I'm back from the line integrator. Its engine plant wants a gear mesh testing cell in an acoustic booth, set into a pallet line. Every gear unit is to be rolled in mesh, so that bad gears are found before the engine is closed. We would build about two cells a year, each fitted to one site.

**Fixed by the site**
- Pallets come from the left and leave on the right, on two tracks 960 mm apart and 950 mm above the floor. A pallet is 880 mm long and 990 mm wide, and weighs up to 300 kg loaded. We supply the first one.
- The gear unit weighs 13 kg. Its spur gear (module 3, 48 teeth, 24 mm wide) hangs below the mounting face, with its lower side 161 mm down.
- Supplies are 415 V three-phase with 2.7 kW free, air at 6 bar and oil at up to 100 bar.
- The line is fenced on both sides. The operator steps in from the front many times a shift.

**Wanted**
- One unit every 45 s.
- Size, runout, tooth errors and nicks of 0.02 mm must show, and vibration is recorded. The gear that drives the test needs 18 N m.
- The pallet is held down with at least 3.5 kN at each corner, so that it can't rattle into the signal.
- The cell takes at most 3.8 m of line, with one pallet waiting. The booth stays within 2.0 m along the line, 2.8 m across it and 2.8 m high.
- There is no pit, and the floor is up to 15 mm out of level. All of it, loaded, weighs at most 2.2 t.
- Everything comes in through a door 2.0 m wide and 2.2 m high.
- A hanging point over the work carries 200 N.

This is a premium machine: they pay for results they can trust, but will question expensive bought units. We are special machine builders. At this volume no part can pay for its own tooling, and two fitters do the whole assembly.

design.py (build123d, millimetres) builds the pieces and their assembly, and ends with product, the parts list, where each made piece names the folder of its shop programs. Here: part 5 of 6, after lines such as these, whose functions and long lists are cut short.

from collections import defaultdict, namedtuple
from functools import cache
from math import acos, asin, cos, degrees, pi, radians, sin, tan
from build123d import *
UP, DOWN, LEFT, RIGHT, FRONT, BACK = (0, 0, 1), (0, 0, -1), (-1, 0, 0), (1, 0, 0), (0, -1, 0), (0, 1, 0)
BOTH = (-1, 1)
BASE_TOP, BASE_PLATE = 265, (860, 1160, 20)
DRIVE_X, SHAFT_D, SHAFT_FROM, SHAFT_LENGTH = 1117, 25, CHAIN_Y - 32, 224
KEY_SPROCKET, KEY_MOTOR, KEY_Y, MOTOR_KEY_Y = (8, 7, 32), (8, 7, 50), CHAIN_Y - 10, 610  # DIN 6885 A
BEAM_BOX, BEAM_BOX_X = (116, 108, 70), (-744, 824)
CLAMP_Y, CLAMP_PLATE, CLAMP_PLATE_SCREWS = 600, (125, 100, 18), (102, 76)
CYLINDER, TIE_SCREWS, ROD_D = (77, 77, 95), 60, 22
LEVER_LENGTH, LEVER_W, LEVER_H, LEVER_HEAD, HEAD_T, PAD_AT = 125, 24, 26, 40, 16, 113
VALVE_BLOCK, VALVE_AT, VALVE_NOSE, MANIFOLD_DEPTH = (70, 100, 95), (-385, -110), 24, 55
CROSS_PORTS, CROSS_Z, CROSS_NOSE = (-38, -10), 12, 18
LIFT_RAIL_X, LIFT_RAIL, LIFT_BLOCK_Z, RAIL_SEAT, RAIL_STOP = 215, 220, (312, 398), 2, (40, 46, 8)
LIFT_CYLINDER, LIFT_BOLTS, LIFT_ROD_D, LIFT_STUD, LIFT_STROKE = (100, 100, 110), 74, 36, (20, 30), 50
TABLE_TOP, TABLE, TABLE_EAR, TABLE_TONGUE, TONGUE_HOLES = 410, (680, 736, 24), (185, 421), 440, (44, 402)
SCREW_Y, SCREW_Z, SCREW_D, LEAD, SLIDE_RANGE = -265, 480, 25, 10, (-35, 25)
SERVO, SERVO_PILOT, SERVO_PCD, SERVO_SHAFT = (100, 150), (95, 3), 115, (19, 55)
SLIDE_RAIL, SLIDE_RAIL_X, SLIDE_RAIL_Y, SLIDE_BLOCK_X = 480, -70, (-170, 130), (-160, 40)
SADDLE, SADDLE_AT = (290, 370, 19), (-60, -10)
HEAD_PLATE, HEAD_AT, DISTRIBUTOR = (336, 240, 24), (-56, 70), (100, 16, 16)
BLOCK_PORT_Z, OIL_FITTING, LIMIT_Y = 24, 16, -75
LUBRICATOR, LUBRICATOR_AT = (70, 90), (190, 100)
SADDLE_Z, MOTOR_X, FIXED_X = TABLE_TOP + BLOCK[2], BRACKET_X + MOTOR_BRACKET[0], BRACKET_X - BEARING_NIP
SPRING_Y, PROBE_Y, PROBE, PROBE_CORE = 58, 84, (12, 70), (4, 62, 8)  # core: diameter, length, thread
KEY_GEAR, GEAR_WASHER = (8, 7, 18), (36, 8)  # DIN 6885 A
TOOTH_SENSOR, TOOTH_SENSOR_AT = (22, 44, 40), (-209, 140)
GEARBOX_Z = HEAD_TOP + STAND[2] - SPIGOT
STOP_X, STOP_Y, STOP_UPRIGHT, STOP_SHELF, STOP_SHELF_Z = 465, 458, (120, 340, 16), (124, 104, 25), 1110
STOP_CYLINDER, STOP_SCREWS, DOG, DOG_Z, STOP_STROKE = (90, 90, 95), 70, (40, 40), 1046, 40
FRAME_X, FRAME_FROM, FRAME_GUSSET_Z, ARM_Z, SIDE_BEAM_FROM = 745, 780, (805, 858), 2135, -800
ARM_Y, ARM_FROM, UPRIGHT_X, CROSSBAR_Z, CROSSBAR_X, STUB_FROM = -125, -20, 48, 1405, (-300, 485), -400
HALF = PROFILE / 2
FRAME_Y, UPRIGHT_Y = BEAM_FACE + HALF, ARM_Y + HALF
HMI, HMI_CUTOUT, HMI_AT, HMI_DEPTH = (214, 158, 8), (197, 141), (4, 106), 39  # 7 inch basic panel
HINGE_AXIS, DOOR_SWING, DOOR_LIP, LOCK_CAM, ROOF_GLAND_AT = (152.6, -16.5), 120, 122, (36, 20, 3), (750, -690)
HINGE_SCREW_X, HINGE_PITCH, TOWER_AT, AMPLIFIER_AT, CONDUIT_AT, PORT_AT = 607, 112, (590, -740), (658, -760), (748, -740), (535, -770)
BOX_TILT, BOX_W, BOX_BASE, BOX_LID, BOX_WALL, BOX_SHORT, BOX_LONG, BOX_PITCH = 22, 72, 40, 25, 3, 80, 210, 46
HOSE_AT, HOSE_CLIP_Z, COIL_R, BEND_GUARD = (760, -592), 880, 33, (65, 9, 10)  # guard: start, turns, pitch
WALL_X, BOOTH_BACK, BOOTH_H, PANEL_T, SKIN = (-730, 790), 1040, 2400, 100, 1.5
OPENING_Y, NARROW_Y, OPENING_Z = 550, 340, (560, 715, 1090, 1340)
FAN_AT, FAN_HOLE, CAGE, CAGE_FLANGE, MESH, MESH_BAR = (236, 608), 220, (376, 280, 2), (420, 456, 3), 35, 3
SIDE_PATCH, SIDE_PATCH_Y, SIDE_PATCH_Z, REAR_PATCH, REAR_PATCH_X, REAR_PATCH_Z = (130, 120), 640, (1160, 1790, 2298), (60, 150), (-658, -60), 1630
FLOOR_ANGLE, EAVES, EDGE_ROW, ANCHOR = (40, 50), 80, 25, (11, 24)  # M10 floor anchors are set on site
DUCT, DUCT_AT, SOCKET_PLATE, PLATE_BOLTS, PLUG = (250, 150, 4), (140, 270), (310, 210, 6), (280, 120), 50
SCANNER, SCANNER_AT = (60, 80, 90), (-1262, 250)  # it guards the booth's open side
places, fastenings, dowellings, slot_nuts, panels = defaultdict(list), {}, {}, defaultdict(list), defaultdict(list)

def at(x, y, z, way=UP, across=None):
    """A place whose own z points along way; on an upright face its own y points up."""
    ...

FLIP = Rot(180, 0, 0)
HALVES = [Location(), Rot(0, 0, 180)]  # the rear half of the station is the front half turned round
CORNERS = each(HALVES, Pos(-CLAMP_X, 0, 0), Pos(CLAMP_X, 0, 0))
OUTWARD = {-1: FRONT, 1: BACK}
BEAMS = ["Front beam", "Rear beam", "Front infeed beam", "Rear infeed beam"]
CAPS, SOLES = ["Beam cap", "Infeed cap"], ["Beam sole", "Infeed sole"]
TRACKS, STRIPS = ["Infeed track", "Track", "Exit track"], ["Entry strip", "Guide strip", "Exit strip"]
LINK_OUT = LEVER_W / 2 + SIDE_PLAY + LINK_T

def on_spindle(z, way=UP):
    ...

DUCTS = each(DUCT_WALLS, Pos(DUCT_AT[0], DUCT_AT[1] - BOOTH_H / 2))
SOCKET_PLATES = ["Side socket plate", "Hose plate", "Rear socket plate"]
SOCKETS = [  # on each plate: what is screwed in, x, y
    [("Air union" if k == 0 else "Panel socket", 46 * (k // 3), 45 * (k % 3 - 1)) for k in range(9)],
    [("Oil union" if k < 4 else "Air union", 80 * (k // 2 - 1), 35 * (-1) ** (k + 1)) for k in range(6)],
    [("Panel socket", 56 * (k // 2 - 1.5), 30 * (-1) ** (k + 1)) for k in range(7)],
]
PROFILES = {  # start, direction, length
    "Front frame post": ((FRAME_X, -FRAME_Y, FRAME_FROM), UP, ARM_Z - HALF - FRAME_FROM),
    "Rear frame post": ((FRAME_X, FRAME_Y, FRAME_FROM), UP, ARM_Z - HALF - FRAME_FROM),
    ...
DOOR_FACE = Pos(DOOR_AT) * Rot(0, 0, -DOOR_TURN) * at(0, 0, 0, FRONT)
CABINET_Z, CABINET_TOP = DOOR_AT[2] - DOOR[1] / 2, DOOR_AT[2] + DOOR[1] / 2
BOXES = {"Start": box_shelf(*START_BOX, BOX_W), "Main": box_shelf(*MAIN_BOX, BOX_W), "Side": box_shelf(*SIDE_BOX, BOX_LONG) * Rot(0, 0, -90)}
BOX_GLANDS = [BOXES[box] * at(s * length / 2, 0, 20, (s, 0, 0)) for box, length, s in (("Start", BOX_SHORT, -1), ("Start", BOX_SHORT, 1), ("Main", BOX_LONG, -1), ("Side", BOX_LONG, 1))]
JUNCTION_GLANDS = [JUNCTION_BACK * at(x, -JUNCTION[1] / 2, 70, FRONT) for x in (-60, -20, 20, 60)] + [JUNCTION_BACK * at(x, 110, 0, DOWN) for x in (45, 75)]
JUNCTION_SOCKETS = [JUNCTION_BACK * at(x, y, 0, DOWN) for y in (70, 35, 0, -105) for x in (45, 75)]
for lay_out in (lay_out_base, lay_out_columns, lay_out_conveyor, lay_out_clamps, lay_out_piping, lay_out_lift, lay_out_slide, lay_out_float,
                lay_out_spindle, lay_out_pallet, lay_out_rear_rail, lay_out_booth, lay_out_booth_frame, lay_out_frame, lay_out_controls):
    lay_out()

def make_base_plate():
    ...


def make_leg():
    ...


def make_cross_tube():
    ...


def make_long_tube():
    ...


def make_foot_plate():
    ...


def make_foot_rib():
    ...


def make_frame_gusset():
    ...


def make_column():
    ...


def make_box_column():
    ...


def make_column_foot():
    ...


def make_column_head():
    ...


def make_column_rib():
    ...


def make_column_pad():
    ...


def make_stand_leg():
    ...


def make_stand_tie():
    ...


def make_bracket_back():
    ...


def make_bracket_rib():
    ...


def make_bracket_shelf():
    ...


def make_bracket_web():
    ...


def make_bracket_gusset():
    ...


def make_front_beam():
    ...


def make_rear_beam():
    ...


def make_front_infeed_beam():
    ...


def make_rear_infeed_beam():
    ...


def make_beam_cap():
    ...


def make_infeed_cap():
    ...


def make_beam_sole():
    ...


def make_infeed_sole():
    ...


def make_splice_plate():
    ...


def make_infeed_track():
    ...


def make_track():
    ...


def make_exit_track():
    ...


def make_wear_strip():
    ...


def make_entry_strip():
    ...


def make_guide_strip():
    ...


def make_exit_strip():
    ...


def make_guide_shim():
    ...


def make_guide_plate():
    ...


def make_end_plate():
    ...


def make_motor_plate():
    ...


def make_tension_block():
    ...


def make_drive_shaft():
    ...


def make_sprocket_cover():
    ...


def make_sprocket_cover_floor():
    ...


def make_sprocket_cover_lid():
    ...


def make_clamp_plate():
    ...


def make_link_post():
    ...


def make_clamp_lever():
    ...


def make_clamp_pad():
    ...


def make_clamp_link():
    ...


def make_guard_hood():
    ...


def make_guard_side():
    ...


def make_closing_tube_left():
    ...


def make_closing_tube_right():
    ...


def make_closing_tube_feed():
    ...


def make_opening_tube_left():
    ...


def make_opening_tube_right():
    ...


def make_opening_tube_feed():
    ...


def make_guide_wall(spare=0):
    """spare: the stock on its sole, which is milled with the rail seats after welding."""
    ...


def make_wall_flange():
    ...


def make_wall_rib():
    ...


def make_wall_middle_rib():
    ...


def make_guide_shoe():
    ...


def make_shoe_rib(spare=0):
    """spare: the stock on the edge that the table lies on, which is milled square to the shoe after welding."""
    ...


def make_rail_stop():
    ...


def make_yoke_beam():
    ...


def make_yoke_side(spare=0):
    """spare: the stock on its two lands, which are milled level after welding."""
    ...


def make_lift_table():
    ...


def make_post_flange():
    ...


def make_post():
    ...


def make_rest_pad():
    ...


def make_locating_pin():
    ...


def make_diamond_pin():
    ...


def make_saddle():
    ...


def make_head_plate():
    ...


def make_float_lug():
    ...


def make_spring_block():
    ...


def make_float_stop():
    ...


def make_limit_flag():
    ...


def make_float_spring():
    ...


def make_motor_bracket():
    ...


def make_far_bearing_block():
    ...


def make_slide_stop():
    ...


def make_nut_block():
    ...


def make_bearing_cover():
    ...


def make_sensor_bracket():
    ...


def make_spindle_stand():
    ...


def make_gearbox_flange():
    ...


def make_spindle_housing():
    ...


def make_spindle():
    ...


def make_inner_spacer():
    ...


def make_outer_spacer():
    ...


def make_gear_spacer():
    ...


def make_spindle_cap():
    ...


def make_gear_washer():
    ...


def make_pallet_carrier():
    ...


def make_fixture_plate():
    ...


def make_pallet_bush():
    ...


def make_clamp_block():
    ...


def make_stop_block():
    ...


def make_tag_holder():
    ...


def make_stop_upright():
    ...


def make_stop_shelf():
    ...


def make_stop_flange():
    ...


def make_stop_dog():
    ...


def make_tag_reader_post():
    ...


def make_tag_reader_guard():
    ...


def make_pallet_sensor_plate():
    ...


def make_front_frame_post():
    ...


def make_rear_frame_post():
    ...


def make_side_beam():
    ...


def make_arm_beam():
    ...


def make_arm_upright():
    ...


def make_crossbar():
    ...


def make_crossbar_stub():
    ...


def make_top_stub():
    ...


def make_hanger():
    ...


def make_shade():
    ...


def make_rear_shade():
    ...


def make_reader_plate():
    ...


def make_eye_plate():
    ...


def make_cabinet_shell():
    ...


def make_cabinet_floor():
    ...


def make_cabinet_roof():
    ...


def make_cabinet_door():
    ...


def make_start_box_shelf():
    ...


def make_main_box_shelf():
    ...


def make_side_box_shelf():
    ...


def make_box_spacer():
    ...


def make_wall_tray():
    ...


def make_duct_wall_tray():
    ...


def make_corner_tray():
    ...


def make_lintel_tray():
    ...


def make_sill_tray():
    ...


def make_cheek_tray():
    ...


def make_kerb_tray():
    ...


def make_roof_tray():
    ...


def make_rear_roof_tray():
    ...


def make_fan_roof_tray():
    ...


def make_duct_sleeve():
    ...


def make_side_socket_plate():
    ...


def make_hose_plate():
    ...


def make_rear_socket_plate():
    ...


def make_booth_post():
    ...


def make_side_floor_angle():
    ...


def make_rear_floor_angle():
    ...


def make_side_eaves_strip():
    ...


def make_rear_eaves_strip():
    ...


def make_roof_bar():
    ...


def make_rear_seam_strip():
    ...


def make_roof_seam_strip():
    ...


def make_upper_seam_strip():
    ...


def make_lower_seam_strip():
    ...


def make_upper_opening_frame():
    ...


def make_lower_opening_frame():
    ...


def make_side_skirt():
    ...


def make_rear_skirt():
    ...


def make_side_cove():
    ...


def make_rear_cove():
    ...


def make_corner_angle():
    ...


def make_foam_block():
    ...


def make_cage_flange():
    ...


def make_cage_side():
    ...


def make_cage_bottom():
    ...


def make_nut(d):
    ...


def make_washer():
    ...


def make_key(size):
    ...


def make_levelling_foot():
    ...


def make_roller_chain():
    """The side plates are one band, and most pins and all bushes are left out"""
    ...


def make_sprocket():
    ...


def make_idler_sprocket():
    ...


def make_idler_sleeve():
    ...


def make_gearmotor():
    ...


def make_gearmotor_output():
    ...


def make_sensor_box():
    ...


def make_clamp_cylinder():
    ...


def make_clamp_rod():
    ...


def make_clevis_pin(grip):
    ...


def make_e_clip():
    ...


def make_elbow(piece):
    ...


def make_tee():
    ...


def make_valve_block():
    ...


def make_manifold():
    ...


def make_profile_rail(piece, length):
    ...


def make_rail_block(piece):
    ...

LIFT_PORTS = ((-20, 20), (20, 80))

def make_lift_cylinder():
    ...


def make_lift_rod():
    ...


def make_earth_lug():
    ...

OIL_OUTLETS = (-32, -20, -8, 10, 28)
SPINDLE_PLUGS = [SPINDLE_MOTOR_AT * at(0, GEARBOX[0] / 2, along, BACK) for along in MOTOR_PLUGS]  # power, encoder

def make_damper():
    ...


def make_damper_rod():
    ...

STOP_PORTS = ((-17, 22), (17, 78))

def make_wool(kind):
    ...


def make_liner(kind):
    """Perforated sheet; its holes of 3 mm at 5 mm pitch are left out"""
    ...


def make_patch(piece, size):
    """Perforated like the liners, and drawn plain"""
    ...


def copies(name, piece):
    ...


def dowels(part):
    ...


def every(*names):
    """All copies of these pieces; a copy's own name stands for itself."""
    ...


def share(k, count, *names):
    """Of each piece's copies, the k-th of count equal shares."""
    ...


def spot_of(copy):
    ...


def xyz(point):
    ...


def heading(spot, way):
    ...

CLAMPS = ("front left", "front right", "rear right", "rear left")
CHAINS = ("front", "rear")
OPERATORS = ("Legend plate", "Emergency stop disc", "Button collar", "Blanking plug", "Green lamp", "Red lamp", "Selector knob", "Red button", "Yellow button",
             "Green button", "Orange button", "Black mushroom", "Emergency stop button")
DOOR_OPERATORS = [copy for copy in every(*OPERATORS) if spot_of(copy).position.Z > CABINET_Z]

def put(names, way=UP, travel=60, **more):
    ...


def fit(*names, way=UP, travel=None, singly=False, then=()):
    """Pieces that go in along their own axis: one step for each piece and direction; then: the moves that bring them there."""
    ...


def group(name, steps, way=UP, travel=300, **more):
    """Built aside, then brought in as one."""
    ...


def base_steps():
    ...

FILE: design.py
def lift_steps():
    steps = put("Lift table", UP, 400) + fit("Yoke screw", "Table screw") + put("Rail stop") + fit("Rail stop screw")
    for k, insert in enumerate(every("Rest pad", "Locating pin", "Diamond pin")):
        post = put(share(k, 4, "Post")) + put("Pin dowel") * (k == 3) + put(insert) + put(share(k, 4, "Post dowel"), DOWN) + put(share(k, 4, "Post flange"), DOWN)
        steps += group(f"post {k + 1}", post + fit(*share(k, 4, "Post screw")))
    steps += fit("Post flange screw") + put("Slide rail") + fit("Slide rail screw")
    for k in (1, 0):
        steps += put(every("Slide block")[k::2], LEFT, 400)
    steps += fit(*every("Oil fitting")[:4], travel=20) + put("Saddle") + fit("Saddle screw") + put(["Bracket dowel", "Block dowel"])
    screw = put(["Ball screw", "Ball nut"]) + put("Nut block", RIGHT, 240) + fit("Ball nut screw", "Oil fitting-5") + put("Bearing cover", RIGHT, 100)
    for k in range(2):
        screw += put(share(k, 2, "Fixed bearing inner ring", "Fixed bearing outer ring"), RIGHT, 80)
    screw += put("Locknut", RIGHT) + put("Motor bracket", RIGHT, 80) + fit("Bearing cover screw") + put("Buffer", LEFT)
    screw += put("Far bearing block", LEFT) + put(["Far bearing inner ring", "Far bearing outer ring"], LEFT)
    screw += put("Coupling", RIGHT, 100) + put(["Slide servo", "Slide servo shaft"], RIGHT, 80) + fit("Servo screw")
    steps += group("screw drive", screw, UP, 150) + fit("Motor bracket screw", "Far block screw", "Nut block screw") + put("Nut block dowel", UP, 80)
    for k in range(2):
        steps += group(f"slide sensor {k + 1}", put(share(k, 2, "Sensor bracket")) + fit(*share(k, 2, "Slide sensor", "Sensor nut")), UP, 120)
    steps += fit("Sensor bracket screw", singly=True) + put("Lubricator") + fit("Lubricator screw")
    steps += group("slide stop", put("Slide stop") + put("Buffer pad", LEFT), UP, 100) + fit("Slide stop screw") + put("Float rail") + fit("Float rail screw")
    for k in (1, 0):
        steps += put(every("Float block")[k::2], LEFT, 300)
    stop_screws = every("Float stop screw")
    steps += put(["Spring block", "Limit flag"]) + fit(*stop_screws[:2], *stop_screws[4:]) + put("Float spring", LEFT, 40)
    steps += group("probe", put(["Probe", "Probe core"]), RIGHT, 70) + put("Float lug", LEFT, 40) + put("Float stop", LEFT, 40) + fit(*stop_screws[2:4])
    shaft = put("Spindle") + put(share(0, 2, "Spindle bearing inner ring", "Spindle bearing outer ring"), UP, 130)
    shaft += put("Inner spacer", UP, 130) + put("Outer spacer", UP, 130) + put(share(1, 2, "Spindle bearing inner ring", "Spindle bearing outer ring"), UP, 130)
    spindle = put("Spindle housing") + group("spindle shaft", shaft, UP, 130) + put("Spindle cap") + fit("Spindle cap screw", "Accelerometer", travel=80)
    head = put("Spindle stand") + put("Gearbox flange") + put(["Spindle gearmotor", "Spindle gearmotor output"], DOWN, 180) + fit("Gearbox screw") + put("Spindle coupling")
    head += group("spindle unit", spindle, UP, 80) + fit("Housing screw", travel=130) + put("Gear spacer") + fit("Gear key") + put("Master gear") + put("Gear washer") + fit("Gear screw")
    head += group("head plate", put("Head plate") + put("Stand dowel"), DOWN, 60) + fit("Stand screw") + put(["Oil distributor", "Tooth sensor"]) + fit("Distributor screw", "Tooth sensor screw")
    return steps + group("test head", head) + fit("Head plate screw")


def conveyor_steps():
    steps = []
    for beam, sole, cap in zip(BEAMS, every(*SOLES), every(*CAPS)):
        steps += group(beam.lower(), put(sole) + put(beam) + put(cap))
    steps += fit("Beam screw", travel=26, singly=True) + fit("Splice plate", "Splice screw") + [step for name in TRACKS for step in put(name)] + put("Wear strip") + fit("Track screw")
    for k, (s, side) in enumerate(zip(BOTH, CHAINS)):
        def own(*names):
            return share(k, 2, *names)

        built = put(own("Gearmotor", "Gearmotor output")) + put(own("Motor plate"), OUTWARD[-s]) + fit(*own("Gearmotor screw"))
        shaft = put(own("Drive shaft")) + put(own("Sprocket key", "Gearmotor key")) + fit(*own("Sprocket"), travel=50) + fit(*own("Sprocket set screw"))
        built += group(f"{side} drive shaft", shaft, OUTWARD[-s], 200) + fit(*own("Gearmotor set screw"))
        steps += group(f"{side} drive", built, RIGHT, 250)
        steps += group(f"{side} idler", put(own("End plate")) + put(own("Idler sprocket", "Idler sleeve"), OUTWARD[-s]) + fit(*own("Idler screw")), LEFT, 250)
    # Each chain is drawn through its beam, laid round its sprockets and closed with a connecting link
    steps += fit("End plate screw", "Tension block", "Tension block screw", "Tension screw") + [{"put": every("Roller chain"), "in_place": "wound"}]
    for k, way in enumerate((RIGHT, RIGHT, LEFT, LEFT)):
        steps += group(f"sprocket cover {k + 1}", put(share(k, 4, "Sprocket cover")) + put(share(k, 4, "Sprocket cover floor"), DOWN) + put(share(k, 4, "Sprocket cover lid")), way, 180)
    steps += fit("Sprocket cover screw")
    steps += fit("Guide plate", "Guide plate screw") + put("Guide shim") + [step for name in STRIPS for step in put(name)] + fit("Guide strip screw", "Sensor box", "Sensor box screw")
    stop = put("Stop shelf") + put("Stop bush") + fit("Oil nipple") + put("Stop flange") + put(["Stop cylinder", "Stop rod"], UP, 100) + fit("Stop cylinder screw")
    steps += fit("Stop upright", "Stop upright screw") + group("pallet stop", stop + put("Stop dog", DOWN) + fit("Stop dog screw"), FRONT, 150) + fit("Stop shelf screw")
    steps += group("tag reader", put("Tag reader post") + put("Tag reader guard", FRONT) + fit("Tag reader", "Tag reader screw"))
    return steps + fit("Pallet sensor plate", "Sensor post screw", "Pallet sensor")


def clamp_steps():
    steps = []
    for k, (side, corner) in enumerate(zip(CLAMPS, CORNERS)):
        def own(*names):
            return share(k, 4, *names)

        out, right, left = (heading(corner, way) for way in (FRONT, RIGHT, LEFT))
        bracket = put(own("Bracket back")) + put(own("Bracket rib"), out) + put(own("Bracket web"), out) + put(own("Bracket shelf")) + put(own("Bracket gusset"), DOWN)
        steps += group(f"{side} bracket", bracket, out, 100) + fit(*own("Bracket screw", "Pad dowel")) + put(own("Clamp plate")) + fit(*own("Clamp plate screw"))
        steps += put(own("Clamp cylinder", "Clamp rod")) + put(own("Link post")) + fit(*own("Cylinder screw", "Link post screw"))
        steps += group(f"{side} lever", put(own("Clamp lever")) + fit(*own("Clamp pad"), way=DOWN) + fit(*own("Clamp pad screw")), UP, 60)
        steps += put(own("Heel pin"), right) + fit(*own("Heel clip"), way=BACK, travel=12)
        steps += put(own("Clamp link")[0], left) + put(own("Clamp link")[1], right) + put(own("Link pin"), right) + fit(*own("Link clip"), way=BACK, travel=12)
    for k in range(2):
        guard = put(f"Guard hood-{k + 1}") + put(f"Guard side-{2 * k + 1}", LEFT) + put(f"Guard side-{2 * k + 2}", RIGHT)
        steps += group(f"guard {k + 1}", guard, FRONT, 200)
    steps += fit("Guard screw")
    for k, half in enumerate(HALVES):
        right, left, out, inward = (heading(half, way) for way in (RIGHT, LEFT, FRONT, BACK))
        for line, word in ((1, "Opening"), (0, "Closing")):
            tubes = put(f"Tee-{2 * line + k + 1}") + put(f"{word} tube left-{k + 1}", left) + put(f"{word} tube right-{k + 1}", right) + put(f"{word} tube feed-{k + 1}", UP, 12)
            steps += put(share(k, 2, f"{word} elbow"), left, 15)
            steps += [{"group": f"{word.lower()} line {k + 1}", "steps": tubes}, {"put": [f"@{word.lower()} line {k + 1}"], "path": [[0, 0, -12], [450 * v for v in out]]}]
        steps += [{"put": every(("Valve block", "Manifold")[k]), "path": [[30 * v for v in inward], [500 * v for v in left]]}]
    return steps + fit("Valve block screw", singly=True)


def pallet_steps():
    steps = put("Pallet carrier") + put("Pallet pin") + put("Stop block") + fit("Stop block screw")
    fixture = put("Fixture plate") + put("Pallet bush", DOWN) + put(["Clamp block", "Tag holder", "Workpiece dowel", "Workpiece diamond pin"]) + fit("Clamp block screw", "Tag holder screw", "Data tag", "Data tag screw")
    return steps + group("fixture", fixture) + put(["Damper", "Damper rod"], RIGHT, 70) + put(["Workpiece case", "Workpiece gear"], UP, 200) + fit("Workpiece screw")


def box_steps():
    steps = put([f"{name} box shelf" for name in BOXES], FRONT) + fit("Shelf screw") + fit(*[f"{name} box" for name in BOXES]) + fit("Box screw")
    for name, box in BOXES.items():
        reach = (BOX_SHORT if name == "Start" else BOX_LONG) / 2
        own = [copy for copy in every(*OPERATORS, "Box nut") if (box.inverse() * spot_of(copy)).position.length < reach + 30 and abs((box.inverse() * spot_of(copy)).position.X) < reach]
        steps += group(f"{name.lower()} box lid", put(f"{name} box lid") + fit(*own), heading(box, UP), 60)
    box = put("Junction box") + fit("Terminal strip", "Terminal strip screw") + fit(*every("Cable gland")[4:])
    steps += fit(*every("Cable gland")[:4], travel=10) + put("Box spacer", RIGHT) + group("junction box", box, FRONT, 150)
    return steps + fit("Junction box screw", "Junction box lid", "Lid screw")


def frame_steps():
    def slotted(name):
        """A profile with its nuts slid in from its end."""
        _, way, length = PROFILES[name]
        nuts = sorted(slot_nuts[name], key=lambda copy: spot_of(copy).position.dot(Vector(way)))
        return put(name) + [step for nut_ in nuts for step in put(nut_, way, length)]

    steps = []
    for name, way in (("Front frame post", FRONT), ("Rear frame post", BACK), ("Side beam", UP), ("Arm beam", UP), ("Arm upright", DOWN), ("Crossbar", DOWN),
                      ("Crossbar stub", LEFT), ("Top stub", UP), ("Hanger", UP)):
        steps += group(name.lower(), slotted(name), way, 60)
    shaded = every("Gusset")[-1]
    steps += fit(*every("Gusset")[:-1], "Long gusset", way=(0.7, 0, 0.7), travel=30)
    steps += group("shade", put(shaded) + put("Shade", FRONT) + fit("Shade screw") + put("Shade nut", FRONT), RIGHT)
    steps += fit("Gusset screw", "Frame screw", singly=True, travel=17) + fit("Profile cap", "Rear shade", "Sheet screw", "Reader plate", "Reader plate screw", "Code reader", "Code reader screw")
    steps += fit("Eye plate", "Eye plate screw", "Eye bolt")
    for k, content in enumerate(("Hand tool", "Sealant tin")):
        steps += put(share(k, 2, "Bin"), FRONT, 250) + fit(*share(k, 2, "Bin screw"), travel=30, singly=True) + put(content, UP, 140)
    return steps + fit("Hose clip", "Hose clip screw") + put("Hose coupling", UP, 170)


def cabinet_steps():
    shell = put("Cabinet floor") + put("Cabinet shell") + put("Cabinet roof") + fit("Remote IO station", travel=40, then=[(-300, -140, 0)]) + fit("Station screw")
    shell += put(["Signal tower", "Green tower lens", "Amber tower lens", "Red tower lens"]) + fit("Service port", "Conduit gland-2", "Cabinet nut", "Conduit nut-2")
    shell += fit("Cabinet gland", "Gland nut", "Amplifier", "Amplifier screw")
    steps = group("cabinet", shell, FRONT, 100) + fit("Cabinet screw", travel=330) + fit("Access plug")
    out, back = heading(DOOR_FACE, UP), heading(DOOR_FACE, DOWN)
    door = put("Cabinet door") + put("Door seal", back) + put(["Door hinge", "Door hinge leaf"], back) + fit(*DOOR_OPERATORS) + put(["Cam lock", "Lock insert"], out) + fit("Door nut")
    steps += group("cabinet door", door, LEFT, 120) + fit("Hinge screw")
    steps += [{"put": every(name), "path": [heading(DOOR_FACE, move) for move in ((0, 0, -20), (80, 100, 0), (0, 0, 120))]} for name in ("Lock cam", "Lock cam screw")]
    return steps + put(["Touch panel", "Touch panel glass", "Touch panel display"], out)


def booth_steps():
    def panel(kind, k=0, inside=()):
        liner, trays, wools = panels[kind][k]
        back = heading(spot_of(liner), DOWN)
        return put(liner) + [step for copy in inside for step in put(copy, back)] + put(wools, back, 120) + [step for tray_ in trays for step in put(tray_, back, 120)]

    def with_blocks(kind, block, side, way):
        """A sill with its two kerbs, or a lintel with its two cheeks."""
        return panel(kind, side) + [step for k in (2 * side, 2 * side + 1) for step in group(f"{block.lower()} {k + 1}", panel(block, k), way, 60)]

    def duct_wall(k):
        parts = [copy for copy in every("Panel socket", "Oil union", "Air union") if (spot_of(copy).position - DUCTS[k].position).length < DUCT[0]]
        parts += ["Conduit gland-1", "Conduit nut-1", "Earth lug-2", "Earth screw-2"] * (k == 0)
        plate_ = group(SOCKET_PLATES[k].lower(), put(SOCKET_PLATES[k]) + fit(*parts), heading(DUCTS[k], UP), 60)
        return panel("Duct wall", k, share(k, 3, "Duct sleeve")) + plate_ + fit(*share(k, 3, "Plate bolt", "Plate washer", "Plate nut"))

    def booth_screws(stage):
        """0: into the panels that stand on the floor; 1: into lintels and cheeks; 2: through the eaves strips."""
        def when(p):
            return 2 if p.Z > BOOTH_H - FLOOR_ANGLE[1] else int(abs(p.Y) < OPENING_Y and p.Z > OPENING_Z[2])

        return fit(*[copy for copy in every("Booth screw") if when(spot_of(copy).position) == stage])

    steps = put("Side floor angle", FRONT, 2500)
    for side in range(2):
        steps += group(f"sill {side + 1}", with_blocks("Sill", "Kerb", side, UP), FRONT, 1200)
    steps += fit("Foam block", way=DOWN) + group("left wall", panel("Wall"), FRONT, 150) + group("right wall", duct_wall(0), FRONT, 150)
    for k in range(2):
        steps += group(f"corner {k + 1}", panel("Corner", k), BACK, 150) + group(f"rear wall {k + 1}", duct_wall(k + 1), BACK, 200)
    steps += put("Rear floor angle", BACK)
    steps += [step for post, way in zip(every("Booth post"), (FRONT, BACK, FRONT, BACK)) for step in fit(post, travel=5, then=[[100 * v for v in way]])]
    steps += put(every("Booth post")[4:], BACK) + booth_screws(0)
    for side in range(2):
        steps += group(f"lintel {side + 1}", with_blocks("Lintel", "Cheek", side, DOWN), UP, 1350)
    steps += booth_screws(1) + fit("Corner angle", way=(0.7, 0, 0.7), travel=15) + fit("Side skirt", "Rear skirt", way=RIGHT, travel=15)
    steps += fit("Upper opening frame", "Lower opening frame", travel=15)
    steps += fit("Rear seam strip", "Upper seam strip", "Lower seam strip", "Side patch", "Rear patch", travel=15, singly=True) + put("Side cove") + put("Rear cove")
    overhead = [copy for copy in every("Trim screw") if heading(spot_of(copy), UP)[2] < 0]
    steps += fit(*[copy for copy in every("Trim screw") if copy not in overhead], singly=True) + fit("Safety scanner", "Scanner screw")
    cage = put("Cage flange") + [step for side in every("Cage side") for step in put(side, DOWN)] + put("Cage bottom", DOWN) + fit("Fan grommet")
    fan = fit("Extractor fan", travel=120) + fit("Fan screw") + group("fan cage", cage, DOWN, 250) + fit("Cage screw", travel=300)
    steps += group("fan roof", panel("Fan roof", 0, every("Roof bar")) + fan, UP, 320)
    for k in range(2):
        steps += group(f"roof {k + 1}", panel("Roof", k), UP, 150)
    steps += fit("Side eaves strip", "Rear eaves strip") + booth_screws(2) + fit("Roof seam strip", travel=15)
    return steps + fit(*overhead, singly=True) + fit("Hanger screw", then=[(60, 0, 0), (0, -1600, 0)])


order = base_steps() + lift_steps() + conveyor_steps() + clamp_steps() + box_steps() + frame_steps() + booth_steps() + cabinet_steps() + pallet_steps()

# ---- Cables and hoses
# The isolator, breakers, drives, controller, safety relay, air valve and hydraulic pack stand in a cabinet of their own; all lines end at the three
# plates on the wall ducts. Every motor cable has an earth core. Base and booth each have an earth screw, and the booth's screws cut into bare steel.
#   415 V, 3 phases, breaker 16 A   inverter 0.75 kW -> both conveyor gearmotors (0.8 A each), 4 x 1.5 mm2 with an encoder pair
#                                   servo drive 1.5 kW -> slide servo (28 A peak), 4 x 2.5 mm2; encoder cable 5 V to the same drive
#                                   servo drive 0.4 kW -> spindle servo (8 A peak), 4 x 1.5 mm2; encoder cable 5 V to the same drive
#   230 V, breaker 6 A, RCD 30 mA   contactor -> extractor fan (0.2 A), 3 x 0.75 mm2
#   24 V, 10 A, fused at 4 A a line conduit -> remote station in the operator's cabinet -> touch panel, lamps, buttons, signal tower, amplifier, code reader
#                                   trunk -> terminal box -> button boxes, clamp valve (1.3 A), front clamps' switches, lift transducer, slide sensors, lubricator
#                                   trunk -> sensor boxes -> tag reader, pallet sensor, switches of the stop and the rear clamps
#                                   a lead each -> safety scanner (0.3 A), tooth sensor
#   Both emergency stops and the scanner lie in two channels to the safety relay, which takes the torque off all drives and the 24 V off the valves.
#   The scanner's field covers the booth's floor in front of the conveyor: the buttons only call a cycle, which runs once the field is clear.
#   Accelerometer (IEPE, 4 mA) and probe have screened cables of their own to the analyser. A probe reading over 3 mm stops the slide.
#   Oil at 100 bar goes to and returns from the clamp valve and the lift; air at 6 bar goes to the stop and the coupling.

BLACK_CABLE, GREY_CABLE, WHITE_CABLE, BLUE_CORE, EARTH_LEAD = "black plastic", "#8f8f8c plastic", "white plastic", "blue plastic", "#8fae1c plastic"
OIL_HOSE, WHITE_HOSE, BLUE_HOSE = "black rubber", "#e8e8e2 plastic", "#123f9e plastic"


def cable(d, finish, *route):
    """A name in the route says which body the points after it are on."""
    body, points = "frame", []
    for item in route:
        if isinstance(item, str):
            body = item
            continue
        point = Vector(xyz(item))
        if points and (point - points[-1][1]).length > 400:  # a long run stays straight
            on, last = points[-1]
            way = (point - last).normalized()
            points += [(on, last + way * 130), (body, point - way * 130)]
        points.append((body, point))
    legs = [(b - a).normalized() for (_, a), (_, b) in zip(points, points[1:])]
    ways = [(a + b).normalized() for a, b in zip([legs[0], *legs], [*legs, legs[-1]])]
    return {"d": d, "finish": finish, "through": [[on, xyz(point), xyz(way)] for (on, point), way in zip(points, ways)]}


def lead(spot, start, length):
    """The straight end of a cable, out of a gland or plug along its axis."""
    return [spot * Pos(0, 0, start), spot * Pos(0, 0, start + length)]


def coil(spot, radius, pitch, turns):
    return [spot * Rot(0, 0, 90 * k) * Pos(radius, 0, pitch * k / 4) for k in range(int(4 * turns) + 1)]

def to_panel(duct, socket, d):
    """Along the floor and up into a socket of the side plate (0), the hose plate (1) or the rear plate (2)."""
    _, x, y = SOCKETS[duct][socket]
    end, out = DUCTS[duct] * Pos(x, y, SOCKET_PLATE[2] + PLUG), 110 + y / 2 + x / 8
    floor, aside = d / 2 + 1 - end.position.Z, 0 if duct else -1
    return [end * Pos(170 * aside, floor, out + 30 + 60 * (duct > 0)), end * Pos(50 * aside, floor + 50, out + 20), end * Pos(0, -80, out), *lead(end, 0, 30)[::-1]]


def down_the_back(k):
    """From under the rear beam to the floor, in a bundle beside the right column."""
    return [(445 + 14 * k, 545, 690), (445 + 14 * k, 600, 560), (445 + 14 * k, 620, 160), (400 + 14 * k, 650, 30)]


def to_junction(socket):
    return lead(JUNCTION_SOCKETS[socket], 12, 25)[::-1]


def past_the_hinge(y):
    """From the door into the cabinet, close to the hinge and with a loop for the door's swing."""
    return [DOOR_FACE * Pos(110, y, -62), "frame", DOOR_FACE * Pos(155, y - 45, -75), DOOR_FACE * Pos(150, y - 20, -135)]


STATION = places["Remote IO station"][0]
SOLENOID = at(VALVE_AT[0], VALVE_AT[1] - VALVE_BLOCK[1] + 21, BASE_TOP + VALVE_BLOCK[2] + 26, FRONT)
CROSS = [block * at(VALVE_BLOCK[0] / 2, y, CROSS_Z, RIGHT) for block in places["Valve block"] + places["Manifold"] for y in CROSS_PORTS]
SERVO_TOP = SCREW_Z + SERVO[0] / 2
OIL = places["Oil distributor"][0]
BEAM_BOX_PORTS = [box * at(0, -BEAM_BOX[1] / 2, 35, FRONT) for box in places["Sensor box"]]
AMPLIFIER_PLUG = places["Amplifier"][0] * at(60, 0, 27, RIGHT)
cables = [
    # conduit from the operator's cabinet, and the coiled air hose
    cable(34, BLACK_CABLE, *lead(places["Conduit gland"][1], 10, 120), (750, -740, 850), (750, -740, 480), (730, -760, 270), (630, -790, 150), (530, -890, 190),
          *lead(places["Conduit gland"][0], 10, 140)[::-1]),
    cable(10, BLUE_HOSE, (*HOSE_AT, HOSE_CLIP_Z - BEND_GUARD[0] - BEND_GUARD[1] * BEND_GUARD[2]), (752, -592, 670), (722, -592, 560), *coil(at(722, -600, 490, DOWN), COIL_R, 17, 24), (720, -680, 20), *to_panel(0, 0, 10)),
    # trunks of the terminal box: signals, 24 V, the two stop channels
    cable(9, GREY_CABLE, *lead(JUNCTION_GLANDS[3], 0, 60), (450, -610, 60), (530, -470, 6), (650, -400, 6), (700, -260, 6), (640, -115, 6), (540, -150, 6), (490, -420, 16), (500, -640, 6), *to_panel(0, 2, 9)),
    *[cable(9, GREY_CABLE, *lead(JUNCTION_GLANDS[k], 0, 40), (x, -670, 170), (x + 10, -730, 30), *to_panel(0, 8 - k, 9)) for k, x in enumerate((305, 345, 390))],
    # earth, scanner, clamp valve, lift, lubricator and button boxes
    cable(7, EARTH_LEAD, *lead(places["Earth lug"][0] * at(22, 0, 3.5, RIGHT), 0, 20), (478, -262, 230), (490, -290, 80), (530, -340, 5), (580, -530, 5), (720, -800, 20), (765, -880, 200),
          *lead(places["Earth lug"][1] * at(22, 0, 3.5, RIGHT), 0, 25)[::-1]),
    cable(6, GREY_CABLE, *lead(places["Safety scanner"][0] * at(0, -SCANNER[1] / 2, 45, FRONT), 0, 30), (720, -1240, 130), (640, -1150, 130), *to_panel(0, 3, 6)[2:]),
    cable(6, GREY_CABLE, *to_junction(6)[::-1], (400, -380, 305), (330, -290, 288), (-310, -280, 288), (-355, -268, 330), (-378, -250, 378), *lead(SOLENOID, 0, 25)[::-1]),
    cable(5, GREY_CABLE, *lead(places["Lift cylinder"][0] * at(LIFT_CYLINDER[0] / 2, 0, 40, RIGHT), 0, 50), (280, -120, 150), (430, -260, 160), (462, -380, 300), (442, -460, 425), *to_junction(5)),
    cable(4, GREY_CABLE, "table", *lead(at(LUBRICATOR_AT[0], LUBRICATOR_AT[1] + LUBRICATOR[1] / 2, TABLE_TOP + 70, BACK), 0, 25), (260, 200, 480),
          "frame", (400, 90, 470), (435, -200, 450), (410, -440, 436), *to_junction(4)),
    cable(7, GREY_CABLE, *lead(BOX_GLANDS[3], 0, 50), (505, -770, 715), (495, -690, 670), (475, -590, 640), (455, -480, 590), *lead(JUNCTION_GLANDS[5], 0, 50)[::-1]),
    cable(7, BLACK_CABLE, BOX_GLANDS[1], BOX_GLANDS[2]),
    cable(9, BLACK_CABLE, *lead(BOX_GLANDS[0], 0, 32), (-257, -560, 812), (-225, -565, 785), (-137, -570, 778), (72, -570, 770), (200, -545, 750), (230, -470, 715),
          (255, -427, 700), (300, -417, 686), (375, -418, 650), (410, -440, 580), *lead(JUNCTION_GLANDS[4], 0, 50)[::-1]),
    # slide servo and spindle servo (power, encoder), probe, tooth sensor, accelerometer, home and limit sensor
    cable(11, BLACK_CABLE, "table", (MOTOR_X + 68, SCREW_Y, SERVO_TOP + 17), (MOTOR_X + 75, SCREW_Y, SERVO_TOP + 60), (350, -255, 610),
          "frame", (470, -240, 480), (500, -230, 200), (560, -300, 12), (610, -520, 12), *to_panel(0, 4, 11)),
    cable(7, BLACK_CABLE, "table", (MOTOR_X + 130, SCREW_Y, SERVO_TOP + 12), (MOTOR_X + 135, SCREW_Y, SERVO_TOP + 40), (370, -275, 570),
          "frame", (460, -255, 465), (488, -245, 200), (548, -308, 5), (598, -525, 5), *to_panel(0, 5, 7)),
    *[cable(d, BLACK_CABLE, "head", *lead(on_spindle(GEARBOX_Z) * plug, 30, 25), (-50 + x, 300, high),
            "table", (x, 420, high - 25), "frame", (30 + x, 570, 560), (120 + x, 680, 380), (250 + x, 720, 60), *to_panel(2, socket, d))
      for d, plug, x, high, socket in zip((11, 7), SPINDLE_PLUGS, (0, 20), (690, 660), (1, 0))],
    cable(4, GREY_CABLE, "carriage", *lead(places["Probe"][0], PROBE[1], 100), (105, 100, 476), (125, 160, 478), "table", (130, 300, 520), (110, 420, 560),
          "frame", (110, 570, 550), (200, 680, 380), (330, 720, 60), *to_panel(2, 2, 4)),
    cable(4, GREY_CABLE, "head", *lead(places["Tooth sensor"][0] * at(0, TOOTH_SENSOR[1] / 2, 25, BACK), 0, 50), "table", (-130, 320, 560), (-60, 420, 590),
          "frame", (-20, 570, 560), (90, 690, 380), (220, 740, 60), *to_panel(2, 3, 4)),
    cable(4, WHITE_CABLE, "head", *lead(places["Accelerometer"][0], 28, 15), (60, 110, 720), (80, 200, 620), "table", (150, 300, 520), (330, 300, 470),
          "frame", (450, 280, 400), (500, 200, 40), (674, 214, 3), (745, 110, 3), (690, 20, 3), (590, -20, 3), (613, -223, 20), (650, -522, 3), *to_panel(0, 1, 4)),
    cable(5, BLACK_CABLE, "table", *lead(places["Slide sensor"][0], 46, 14), (-70, -405, 462), (2, -370, 483), (123, -345, 510), (254, -335, 493),
          "frame", (380, -340, 495), (402, -440, 472), *to_junction(2)),
    cable(5, BLACK_CABLE, "table", *lead(places["Slide sensor"][1], 46, 40), (320, -70, 470), "frame", (420, -200, 540), (432, -440, 475), *to_junction(3)),
    # conveyor motors, sensor boxes, tag reader, pallet sensor, the stop's switches and air
    cable(12, BLACK_CABLE, *lead(at(DRIVE_X - 80, 607, 653, DOWN), 0, 40), (DRIVE_X - 70, 520, 590), (1030, 380, 690), (920, 355, 730), (700, 360, 730), (540, 440, 715), *down_the_back(4), *to_panel(2, 5, 12)),
    cable(9, BLACK_CABLE, *lead(at(DRIVE_X + 80, -607, 653, DOWN), 0, 100), (1170, -540, 450), (1030, -380, 345), (1010, -250, 335), (1010, 380, 335), (1030, 590, 450),
          *lead(at(DRIVE_X - 80, 630, 653, DOWN), 0, 100)[::-1]),
    cable(7, GREY_CABLE, *lead(BEAM_BOX_PORTS[1], 10, 20), (780, 405, 738), (640, 410, 738), (510, 470, 725), *down_the_back(3), *to_panel(2, 4, 7)),
    cable(7, GREY_CABLE, *lead(BEAM_BOX_PORTS[0], 10, 15), (-660, 425, 745), (-420, 432, 768), (420, 432, 768), (740, 425, 748), (795, 425, 752), (800, 425, 780)),
    cable(5, BLACK_CABLE, *lead(places["Tag reader"][0], 30, 25), (-205, 580, 960), (-200, 545, 770), (-205, 480, 740), (-235, 420, 725), (-295, 414, 725), (-380, 414, 725),
          (-660, 410, 735), (-715, 415, 750), (-720, 415, 780)),
    cable(5, BLACK_CABLE, *lead(places["Pallet sensor"][0], 45, 20), (190, 580, 930), (200, 545, 770), (205, 480, 740), (235, 420, 725), (295, 414, 725), (380, 414, 725),
          (760, 388, 742), (815, 390, 752), (820, 390, 780)),
    cable(4, BLACK_CABLE, *lead(at(STOP_X + 4, STOP_Y + STOP_CYLINDER[1] / 2, 1200, BACK), 0, 35), (490, 560, 1100), (540, 545, 790), (570, 500, 742), (640, 440, 730),
          (790, 440, 735), (840, 430, 750), (845, 425, 780)),
    *[cable(6, BLUE_HOSE, *lead(places["Stop cylinder"][0] * at(x, STOP_CYLINDER[1] / 2, z, BACK), 16, 25), (STOP_X + x, 580, 1110), *down_the_back(2 * k)[1:], (150, 720 + 14 * k, 8), *to_panel(1, 4 + k, 6))
      for k, (x, z) in enumerate(STOP_PORTS)],
    # fan, code reader and the other leads on the arm
    cable(6, BLACK_CABLE, *lead(places["Fan grommet"][0], 55 - CAGE[0] / 2, 100), places["Fan grommet"][0] * Pos(0, 0, 30), (500, 630, 2285), (590, 760, 2325), (720, 950, 2325), (765, 1010, 2230),
          (765, 1010, 260), (750, 900, 20), (680, 790, 6), *to_panel(2, 6, 6)),
    cable(5, BLACK_CABLE, *lead(places["Code reader"][0] * at(22, 10, 14, RIGHT), 30, 25), (143, -165, 1466), (201, -175, 1607), (257, -178, 1775), (288, -180, 1928), (300, -182, 2003),
          (292, -182, 2130), (300, -172, 2172), (335, -138, 2170), (620, -135, 2172), (720, -200, 2180), (735, -560, 2185), (680, -710, 2175), (647, -760, 2100), (668, -762, 2009),
          (712, -768, 1969), (760, -778, 1945), (785, -782, 1915), *lead(AMPLIFIER_PLUG * Pos(-20, 0), 0, 25)[::-1]),
    cable(4, BLACK_CABLE, (UPRIGHT_X + HALF, UPRIGHT_Y, 1554), (141, -150, 1571), (215, -168, 1690), (270, -172, 1870), (305, -175, 1985), (349, -200, 1989), (409, -330, 1950),
          (520, -520, 1910), (660, -650, 1930), (AMPLIFIER_AT[0], AMPLIFIER_AT[1] + 60, 1902)),
    cable(3, BLACK_CABLE, (310, ARM_Y, ARM_Z + HALF), (339, -178, 2162), (367, -185, 2041), (403, -200, 1872), (462, -260, 1742), (560, -450, 1690), (600, -555, 1690)),
    # inside the operator's cabinet
    cable(6, BLACK_CABLE, *lead(AMPLIFIER_PLUG * Pos(20, 0), 0, 15), (752, -728, 1935), (753, -705, 1950), *lead(places["Cabinet gland"][0] * FLIP, -45, 20),
          (*ROOF_GLAND_AT, CABINET_TOP - 40), (720, -690, 1730), STATION * Pos(50, 30, 65)),
    cable(12, GREY_CABLE, (*CONDUIT_AT, CABINET_Z), (*CONDUIT_AT, CABINET_Z + 60), (710, -690, 1590), STATION * Pos(40, -20, 65)),
    cable(6, GREY_CABLE, (*TOWER_AT, CABINET_TOP - 16), (*TOWER_AT, CABINET_TOP - 80), (620, -680, 1690), STATION * Pos(10, 30, 65)),
    cable(6, GREY_CABLE, "door", *lead(DOOR_FACE * Pos(*HMI_AT, 0) * FLIP, HMI_DEPTH, 25), *past_the_hinge(40), *lead(STATION * Pos(-10, 30, 65), 0, 30)[::-1]),
    cable(5, GREY_CABLE, (*PORT_AT, CABINET_Z + 16), (*PORT_AT, CABINET_Z + 40), (600, -740, 1550), STATION * Pos(52, -40, 95), STATION * Pos(52, -40, 65)),
    *[cable(3, BLUE_CORE, "door", *lead(spot * FLIP, 40, 15), *past_the_hinge(-60 - 5 * k), *lead(STATION * Pos(15 * k - 52, -10, 65), 0, 25)[::-1])
      for k, spot in enumerate(places["Button collar"][:6])],
    # inside the button boxes and the terminal box
    *[cable(2.5, BLUE_CORE, *lead(BOX_GLANDS[k] * FLIP, 0, 14), (spot * Pos(0, 0, -51)).position + 14 * Vector(heading(BOX_GLANDS[k], UP)), *lead(spot * FLIP, 40, 8)[::-1])
      for k, collars in enumerate((slice(6, 7), slice(6, 7), slice(7, 10), slice(10, 14))) for spot in places["Button collar"][collars]],
    *[cable(6, GREY_CABLE, *lead(gland * FLIP, 0, 22), *lead(places["Terminal strip"][0] * at(x, s * 25, 30, OUTWARD[s]), 0, 14)[::-1])
      for gland, x, s in zip(JUNCTION_GLANDS, (-55, -20, 20, 55, 35, 55), (-1, -1, -1, -1, 1, 1))],
    # lubrication: a line to each slide block and one to the ball nut; the float's blocks are greased for life
    *[cable(4, WHITE_HOSE, "head", *lead(OIL * at(x, -DISTRIBUTOR[1] / 2, DISTRIBUTOR[2] / 2, FRONT), 12, 14), *route, *lead(places["Oil fitting"][k], OIL_FITTING, 12)[::-1])
      for x, k, route in zip(OIL_OUTLETS, (2, 0, 4, 1, 3), (
          [(-140, -92, 510), (-200, -80, 512), (-238, -35, 512), "carriage", (-246, 60, 470), (-246, 110, 440)],
          [(-120, -102, 495), "carriage", (-190, -112, 480), (-238, -140, 452)],
          [(-80, -100, 505), "carriage", (-125, -112, 492), (-140, -160, 482)],
          [(-20, -102, 495), "carriage", (40, -122, 478), (105, -140, 460), (121, -158, 440)],
          [(10, -88, 510), (80, -76, 516), (126, -35, 516), "carriage", (128, 70, 492), (124, 112, 446)]))],
    cable(4, WHITE_HOSE, "head", OIL * Pos(DISTRIBUTOR[0] / 2, 0, 8), (25, -50, 530), (90, -60, 530), "table", (165, -55, 525), (192, -20, 508), (191, 12, 484), (LUBRICATOR_AT[0], LUBRICATOR_AT[1] - 61, 480)),
    # the oil hoses of the lift and the clamp valve, and the two from the valve to the rear clamps' manifold
    *[cable(12, OIL_HOSE, *lead(places["Lift cylinder"][0] * at(x, LIFT_CYLINDER[1] / 2, z, BACK), 22, 50), (2 * x, 330, 110), (2 * x - 100, 600, 40), *to_panel(1, socket, 12))
      for (x, z), socket in zip(LIFT_PORTS, (2, 3))],
    *[cable(14, OIL_HOSE, *lead(at(VALVE_AT[0], VALVE_AT[1] + VALVE_BLOCK[1] / 2, 320 + up, BACK), 0, 80), (-402, 200, 290 + up), (-405, 540, 290 + up), (-400, 660, 210 + up),
            (-340 - up, 720, 30), *to_panel(1, socket, 14)) for up, socket in ((0, 0), (22, 1))],
    *[cable(12, OIL_HOSE, *lead(CROSS[k], CROSS_NOSE, 60), *[(x - 28 * k, y, BASE_TOP + 7) for x, y in ((20, CROSS[k].position.Y), (130, -50), (140, 50))],
            *lead(CROSS[3 - k], CROSS_NOSE, 90)[::-1]) for k in range(2)],
    # the clamp cylinders' switches
    *[cable(3, GREY_CABLE, corner * Pos(CYLINDER[0] / 2, -CLAMP_Y, 915), *coil(corner * at(72, 20 - CLAMP_Y, 925, BACK), 17, 4, 2.5), corner * Pos(82, -545, 830), corner * Pos(82, -535, 745), *end)
      for corner, end in zip(CORNERS, ([(-150, -500, 742), (160, -480, 735), (235, -422, 690), (295, -414, 670), (370, -414, 630), (400, -455, 530), *to_junction(0)], [(448, -490, 640), (450, -470, 540), *to_junction(1)],
                                       [(245, 450, 715), (262, 418, 708), (295, 414, 706), (380, 414, 706), (760, 440, 735), (825, 440, 750), (830, 440, 780)],
                                       [(-450, 450, 730), (-700, 435, 735), (-755, 432, 750), (-760, 430, 780)]))],
]

if __name__ == "__main__":
    assembly = Compound(children=[
        *copies("Base plate", make_base_plate()),  # Base plate
        *copies("Leg", make_leg()),  # Leg
        *copies("Cross tube", make_cross_tube()),  # Cross tube
        *copies("Long tube", make_long_tube()),  # Long tube
        *copies("Foot plate", make_foot_plate()),  # Foot plate
        *copies("Foot rib", make_foot_rib()),  # Foot rib
        *copies("Frame gusset", make_frame_gusset()),  # Frame gusset
        *copies("Column", make_column()),  # Column
        *copies("Box column", make_box_column()),  # Box column
        *copies("Column foot", make_column_foot()),  # Column foot
        *copies("Column head", make_column_head()),  # Column head
        *copies("Column rib", make_column_rib()),  # Column rib
        *copies("Column pad", make_column_pad()),  # Column pad
        *copies("Stand leg", make_stand_leg()),  # Stand leg
        *copies("Stand tie", make_stand_tie()),  # Stand tie
        *copies("Bracket back", make_bracket_back()),  # Bracket back
        *copies("Bracket rib", make_bracket_rib()),  # Bracket rib
        *copies("Bracket shelf", make_bracket_shelf()),  # Bracket shelf
        *copies("Bracket web", make_bracket_web()),  # Bracket web
        *copies("Bracket gusset", make_bracket_gusset()),  # Bracket gusset
        *copies("Front beam", make_front_beam()),  # Front beam
        *copies("Rear beam", make_rear_beam()),  # Rear beam
        *copies("Front infeed beam", make_front_infeed_beam()),  # Front infeed beam
        *copies("Rear infeed beam", make_rear_infeed_beam()),  # Rear infeed beam
        *copies("Beam cap", make_beam_cap()),  # Beam cap
        *copies("Beam sole", make_beam_sole()),  # Beam sole
        *copies("Infeed cap", make_infeed_cap()),  # Infeed cap
        *copies("Infeed sole", make_infeed_sole()),  # Infeed sole
        *copies("Splice plate", make_splice_plate()),  # Splice plate
        *copies("Guide plate", make_guide_plate()),  # Guide plate
        *copies("End plate", make_end_plate()),  # End plate
        *copies("Motor plate", make_motor_plate()),  # Motor plate
        *copies("Guide wall", make_guide_wall()),  # Guide wall
        *copies("Wall flange", make_wall_flange()),  # Wall flange
        *copies("Wall rib", make_wall_rib()),  # Wall rib
        *copies("Wall middle rib", make_wall_middle_rib()),  # Wall middle rib
        *copies("Motor bracket", make_motor_bracket()),  # Motor bracket
        *copies("Yoke beam", make_yoke_beam()),  # Yoke beam
        *copies("Yoke side", make_yoke_side()),  # Yoke side
        *copies("Box spacer", make_box_spacer()),  # Box spacer
        *copies("Start box shelf", make_start_box_shelf()),  # Start box shelf
        *copies("Main box shelf", make_main_box_shelf()),  # Main box shelf
        *copies("Side box shelf", make_side_box_shelf()),  # Side box shelf
        *copies("Tag reader post", make_tag_reader_post()),  # Tag reader post
        *copies("Reader plate", make_reader_plate()),  # Reader plate
        *copies("Eye plate", make_eye_plate()),  # Eye plate
        *copies("Tension block", make_tension_block()),  # Tension block
        *copies("Clamp plate", make_clamp_plate()),  # Clamp plate
        *copies("Closing tube left", make_closing_tube_left()),  # Closing tube left
        *copies("Closing tube right", make_closing_tube_right()),  # Closing tube right
        *copies("Closing tube feed", make_closing_tube_feed()),  # Closing tube feed
        *copies("Opening tube left", make_opening_tube_left()),  # Opening tube left
        *copies("Opening tube right", make_opening_tube_right()),  # Opening tube right
        *copies("Opening tube feed", make_opening_tube_feed()),  # Opening tube feed
        *copies("Guide shoe", make_guide_shoe()),  # Guide shoe
        *copies("Shoe rib", make_shoe_rib()),  # Shoe rib
        *copies("Lift table", make_lift_table()),  # Lift table
        *copies("Saddle", make_saddle()),  # Saddle
        *copies("Head plate", make_head_plate()),  # Head plate
        *copies("Fixture plate", make_fixture_plate()),  # Fixture plate
        *copies("Stop upright", make_stop_upright()),  # Stop upright
        *copies("Stop shelf", make_stop_shelf()),  # Stop shelf
        *copies("Stop flange", make_stop_flange()),  # Stop flange
        *copies("Tag holder", make_tag_holder()),  # Tag holder
        *copies("Pallet sensor plate", make_pallet_sensor_plate()),  # Pallet sensor plate
        *copies("Post flange", make_post_flange()),  # Post flange
        *copies("Track", make_track()),  # Track
        *copies("Infeed track", make_infeed_track()),  # Infeed track
        *copies("Exit track", make_exit_track()),  # Exit track
        *copies("Guide strip", make_guide_strip()),  # Guide strip
        *copies("Entry strip", make_entry_strip()),  # Entry strip
        *copies("Exit strip", make_exit_strip()),  # Exit strip
        *copies("Guide shim", make_guide_shim()),  # Guide shim
        *copies("Rail stop", make_rail_stop()),  # Rail stop
        *copies("Slide stop", make_slide_stop()),  # Slide stop
        *copies("Float lug", make_float_lug()),  # Float lug
        *copies("Spring block", make_spring_block()),  # Spring block
        *copies("Float stop", make_float_stop()),  # Float stop
        *copies("Limit flag", make_limit_flag()),  # Limit flag
        *copies("Float spring", make_float_spring()),  # Float spring
        *copies("Bearing cover", make_bearing_cover()),  # Bearing cover
        *copies("Sensor bracket", make_sensor_bracket()),  # Sensor bracket
        *copies("Far bearing block", make_far_bearing_block()),  # Far bearing block
        *copies("Spindle stand", make_spindle_stand()),  # Spindle stand
        *copies("Gearbox flange", make_gearbox_flange()),  # Gearbox flange
        *copies("Pallet carrier", make_pallet_carrier()),  # Pallet carrier
        *copies("Spindle cap", make_spindle_cap()),  # Spindle cap
        *copies("Wear strip", make_wear_strip()),  # Wear strip
        *copies("Drive shaft", make_drive_shaft()),  # Drive shaft
        *copies("Post", make_post()),  # Post
        *copies("Nut block", make_nut_block()),  # Nut block
        *copies("Spindle housing", make_spindle_housing()),  # Spindle housing
        *copies("Spindle", make_spindle()),  # Spindle
        *copies("Inner spacer", make_inner_spacer()),  # Inner spacer
        *copies("Outer spacer", make_outer_spacer()),  # Outer spacer
        *copies("Gear spacer", make_gear_spacer()),  # Gear spacer
        *copies("Gear washer", make_gear_washer()),  # Gear washer
        *copies("Clamp block", make_clamp_block()),  # Clamp block
        *copies("Stop block", make_stop_block()),  # Stop block
        *copies("Stop dog", make_stop_dog()),  # Stop dog
        *copies("Link post", make_link_post()),  # Link post
        *copies("Clamp lever", make_clamp_lever()),  # Clamp lever
        *copies("Clamp link", make_clamp_link()),  # Clamp link
        *copies("Rest pad", make_rest_pad()),  # Rest pad
        *copies("Locating pin", make_locating_pin()),  # Locating pin
        *copies("Diamond pin", make_diamond_pin()),  # Diamond pin
        *copies("Pallet bush", make_pallet_bush()),  # Pallet bush
        *copies("Clamp pad", make_clamp_pad()),  # Clamp pad
        *copies("Guard hood", make_guard_hood()),  # Guard hood
        *copies("Guard side", make_guard_side()),  # Guard side
        *copies("Sprocket cover", make_sprocket_cover()),  # Sprocket cover
        *copies("Sprocket cover floor", make_sprocket_cover_floor()),  # Sprocket cover floor
        *copies("Sprocket cover lid", make_sprocket_cover_lid()),  # Sprocket cover lid
        *copies("Tag reader guard", make_tag_reader_guard()),  # Tag reader guard
        *copies("Shade", make_shade()),  # Shade
        *copies("Rear shade", make_rear_shade()),  # Rear shade
        *copies("Cabinet shell", make_cabinet_shell()),  # Cabinet shell
        *copies("Cabinet floor", make_cabinet_floor()),  # Cabinet floor
        *copies("Cabinet roof", make_cabinet_roof()),  # Cabinet roof
        *copies("Cabinet door", make_cabinet_door()),  # Cabinet door
        *copies("Wall tray", make_wall_tray()),  # Wall tray
        *copies("Duct wall tray", make_duct_wall_tray()),  # Duct wall tray
        *copies("Corner tray", make_corner_tray()),  # Corner tray
        *copies("Lintel tray", make_lintel_tray()),  # Lintel tray
        *copies("Sill tray", make_sill_tray()),  # Sill tray
        *copies("Cheek tray", make_cheek_tray()),  # Cheek tray
        *copies("Kerb tray", make_kerb_tray()),  # Kerb tray
        *copies("Roof tray", make_roof_tray()),  # Roof tray
        *copies("Rear roof tray", make_rear_roof_tray()),  # Rear roof tray
        *copies("Fan roof tray", make_fan_roof_tray()),  # Fan roof tray
        *copies("Duct sleeve", make_duct_sleeve()),  # Duct sleeve
        *copies("Side socket plate", make_side_socket_plate()),  # Side socket plate
        *copies("Hose plate", make_hose_plate()),  # Hose plate
        *copies("Rear socket plate", make_rear_socket_plate()),  # Rear socket plate
        *copies("Roof bar", make_roof_bar()),  # Roof bar
        *copies("Booth post", make_booth_post()),  # Booth post
        *copies("Side floor angle", make_side_floor_angle()),  # Side floor angle
        *copies("Rear floor angle", make_rear_floor_angle()),  # Rear floor angle
        *copies("Side eaves strip", make_side_eaves_strip()),  # Side eaves strip
        *copies("Rear eaves strip", make_rear_eaves_strip()),  # Rear eaves strip
        *copies("Rear seam strip", make_rear_seam_strip()),  # Rear seam strip
        *copies("Roof seam strip", make_roof_seam_strip()),  # Roof seam strip
        *copies("Upper seam strip", make_upper_seam_strip()),  # Upper seam strip
        *copies("Lower seam strip", make_lower_seam_strip()),  # Lower seam strip
        *copies("Upper opening frame", make_upper_opening_frame()),  # Upper opening frame
        *copies("Lower opening frame", make_lower_opening_frame()),  # Lower opening frame
        *copies("Side skirt", make_side_skirt()),  # Side skirt
        *copies("Rear skirt", make_rear_skirt()),  # Rear skirt
        *copies("Side cove", make_side_cove()),  # Side cove
        *copies("Rear cove", make_rear_cove()),  # Rear cove
        *copies("Corner angle", make_corner_angle()),  # Corner angle
        *copies("Cage flange", make_cage_flange()),  # Cage flange
        *copies("Cage side", make_cage_side()),  # Cage side
        *copies("Cage bottom", make_cage_bottom()),  # Cage bottom
        *copies("Front frame post", make_front_frame_post()),  # Front frame post
        *copies("Rear frame post", make_rear_frame_post()),  # Rear frame post
        *copies("Side beam", make_side_beam()),  # Side beam
        *copies("Arm beam", make_arm_beam()),  # Arm beam
        *copies("Arm upright", make_arm_upright()),  # Arm upright
        *copies("Crossbar", make_crossbar()),  # Crossbar
        *copies("Crossbar stub", make_crossbar_stub()),  # Crossbar stub
        *copies("Top stub", make_top_stub()),  # Top stub
        *copies("Hanger", make_hanger()),  # Hanger
        *copies("Foam block", make_foam_block()),  # Foam block
        *copies("Wall wool", make_wool("Wall")),  # Wall wool
        *copies("Duct wall wool", make_wool("Duct wall")),  # Duct wall wool
        *copies("Corner wool", make_wool("Corner")),  # Corner wool
        *copies("Lintel wool", make_wool("Lintel")),  # Lintel wool
        *copies("Sill wool", make_wool("Sill")),  # Sill wool
        *copies("Cheek wool", make_wool("Cheek")),  # Cheek wool
        *copies("Kerb wool", make_wool("Kerb")),  # Kerb wool
        *copies("Roof wool", make_wool("Roof")),  # Roof wool
        *copies("Rear roof wool", make_wool("Rear roof")),  # Rear roof wool
        *copies("Fan roof wool", make_wool("Fan roof")),  # Fan roof wool
        *copies("Wall liner", make_liner("Wall")),  # Wall liner
        *copies("Duct wall liner", make_liner("Duct wall")),  # Duct wall liner
        *copies("Corner liner", make_liner("Corner")),  # Corner liner
        *copies("Lintel liner", make_liner("Lintel")),  # Lintel liner
        *copies("Sill liner", make_liner("Sill")),  # Sill liner
        *copies("Cheek liner", make_liner("Cheek")),  # Cheek liner
        *copies("Kerb liner", make_liner("Kerb")),  # Kerb liner
        *copies("Roof liner", make_liner("Roof")),  # Roof liner
        *copies("Fan roof liner", make_liner("Fan roof")),  # Fan roof liner
        *copies("Side patch", make_patch("Side patch", SIDE_PATCH)),  # Side patch
        *copies("Rear patch", make_patch("Rear patch", REAR_PATCH)),  # Rear patch
        *copies("Levelling foot", make_levelling_foot()),  # Levelling foot
        *copies("Levelling nut", make_nut(20)),  # Levelling nut
        *copies("Wall jack nut", make_nut(10)),  # Wall jack nut
        *copies("Shade nut", make_nut(8)),  # Shade nut
        *copies("Plate nut", make_nut(6)),  # Plate nut
        *copies("Plate washer", make_washer()),  # Plate washer
        *copies("Roller chain", make_roller_chain()),  # Roller chain
        *copies("Sprocket", make_sprocket()),  # Sprocket
        *copies("Sprocket key", make_key(KEY_SPROCKET)),  # Sprocket key
        *copies("Gearmotor key", make_key(KEY_MOTOR)),  # Gearmotor key
        *copies("Gear key", make_key(KEY_GEAR)),  # Gear key
        *copies("Idler sprocket", make_idler_sprocket()),  # Idler sprocket
        *copies("Idler sleeve", make_idler_sleeve()),  # Idler sleeve
        *copies("Gearmotor", make_gearmotor()),  # Gearmotor
        *copies("Gearmotor output", make_gearmotor_output()),  # Gearmotor output
        *copies("Sensor box", make_sensor_box()),  # Sensor box
        *copies("Clamp cylinder", make_clamp_cylinder()),  # Clamp cylinder
        *copies("Clamp rod", make_clamp_rod()),  # Clamp rod
        *copies("Heel pin", make_clevis_pin(LEVER_W)),  # Heel pin
        *copies("Link pin", make_clevis_pin(2 * LINK_OUT)),  # Link pin
        *copies("Heel clip", make_e_clip()),  # Heel clip
        *copies("Link clip", make_e_clip()),  # Link clip
        *copies("Closing elbow", make_elbow("Closing elbow")),  # Closing elbow
        *copies("Opening elbow", make_elbow("Opening elbow")),  # Opening elbow
        *copies("Tee", make_tee()),  # Tee
        *copies("Valve block", make_valve_block()),  # Valve block
        *copies("Manifold", make_manifold()),  # Manifold
        *copies("Lift rail", make_profile_rail("Lift rail", LIFT_RAIL)),  # Lift rail
        *copies("Lift block", make_rail_block("Lift block")),  # Lift block
        *copies("Slide rail", make_profile_rail("Slide rail", SLIDE_RAIL)),  # Slide rail
        *copies("Slide block", make_rail_block("Slide block")),  # Slide block
        *copies("Float rail", make_profile_rail("Float rail", SADDLE[0])),  # Float rail
        *copies("Float block", make_rail_block("Float block")),  # Float block
        *copies("Lift cylinder", make_lift_cylinder()),  # Lift cylinder
        *copies("Lift rod", make_lift_rod()),  # Lift rod
        *copies("Earth lug", make_earth_lug()),  # Earth lug
        *copies("Damper", make_damper()),  # Damper
        *copies("Damper rod", make_damper_rod()),  # Damper rod
        *dowels("Bracket dowel"),  # Bracket dowel
        *dowels("Block dowel"),  # Block dowel
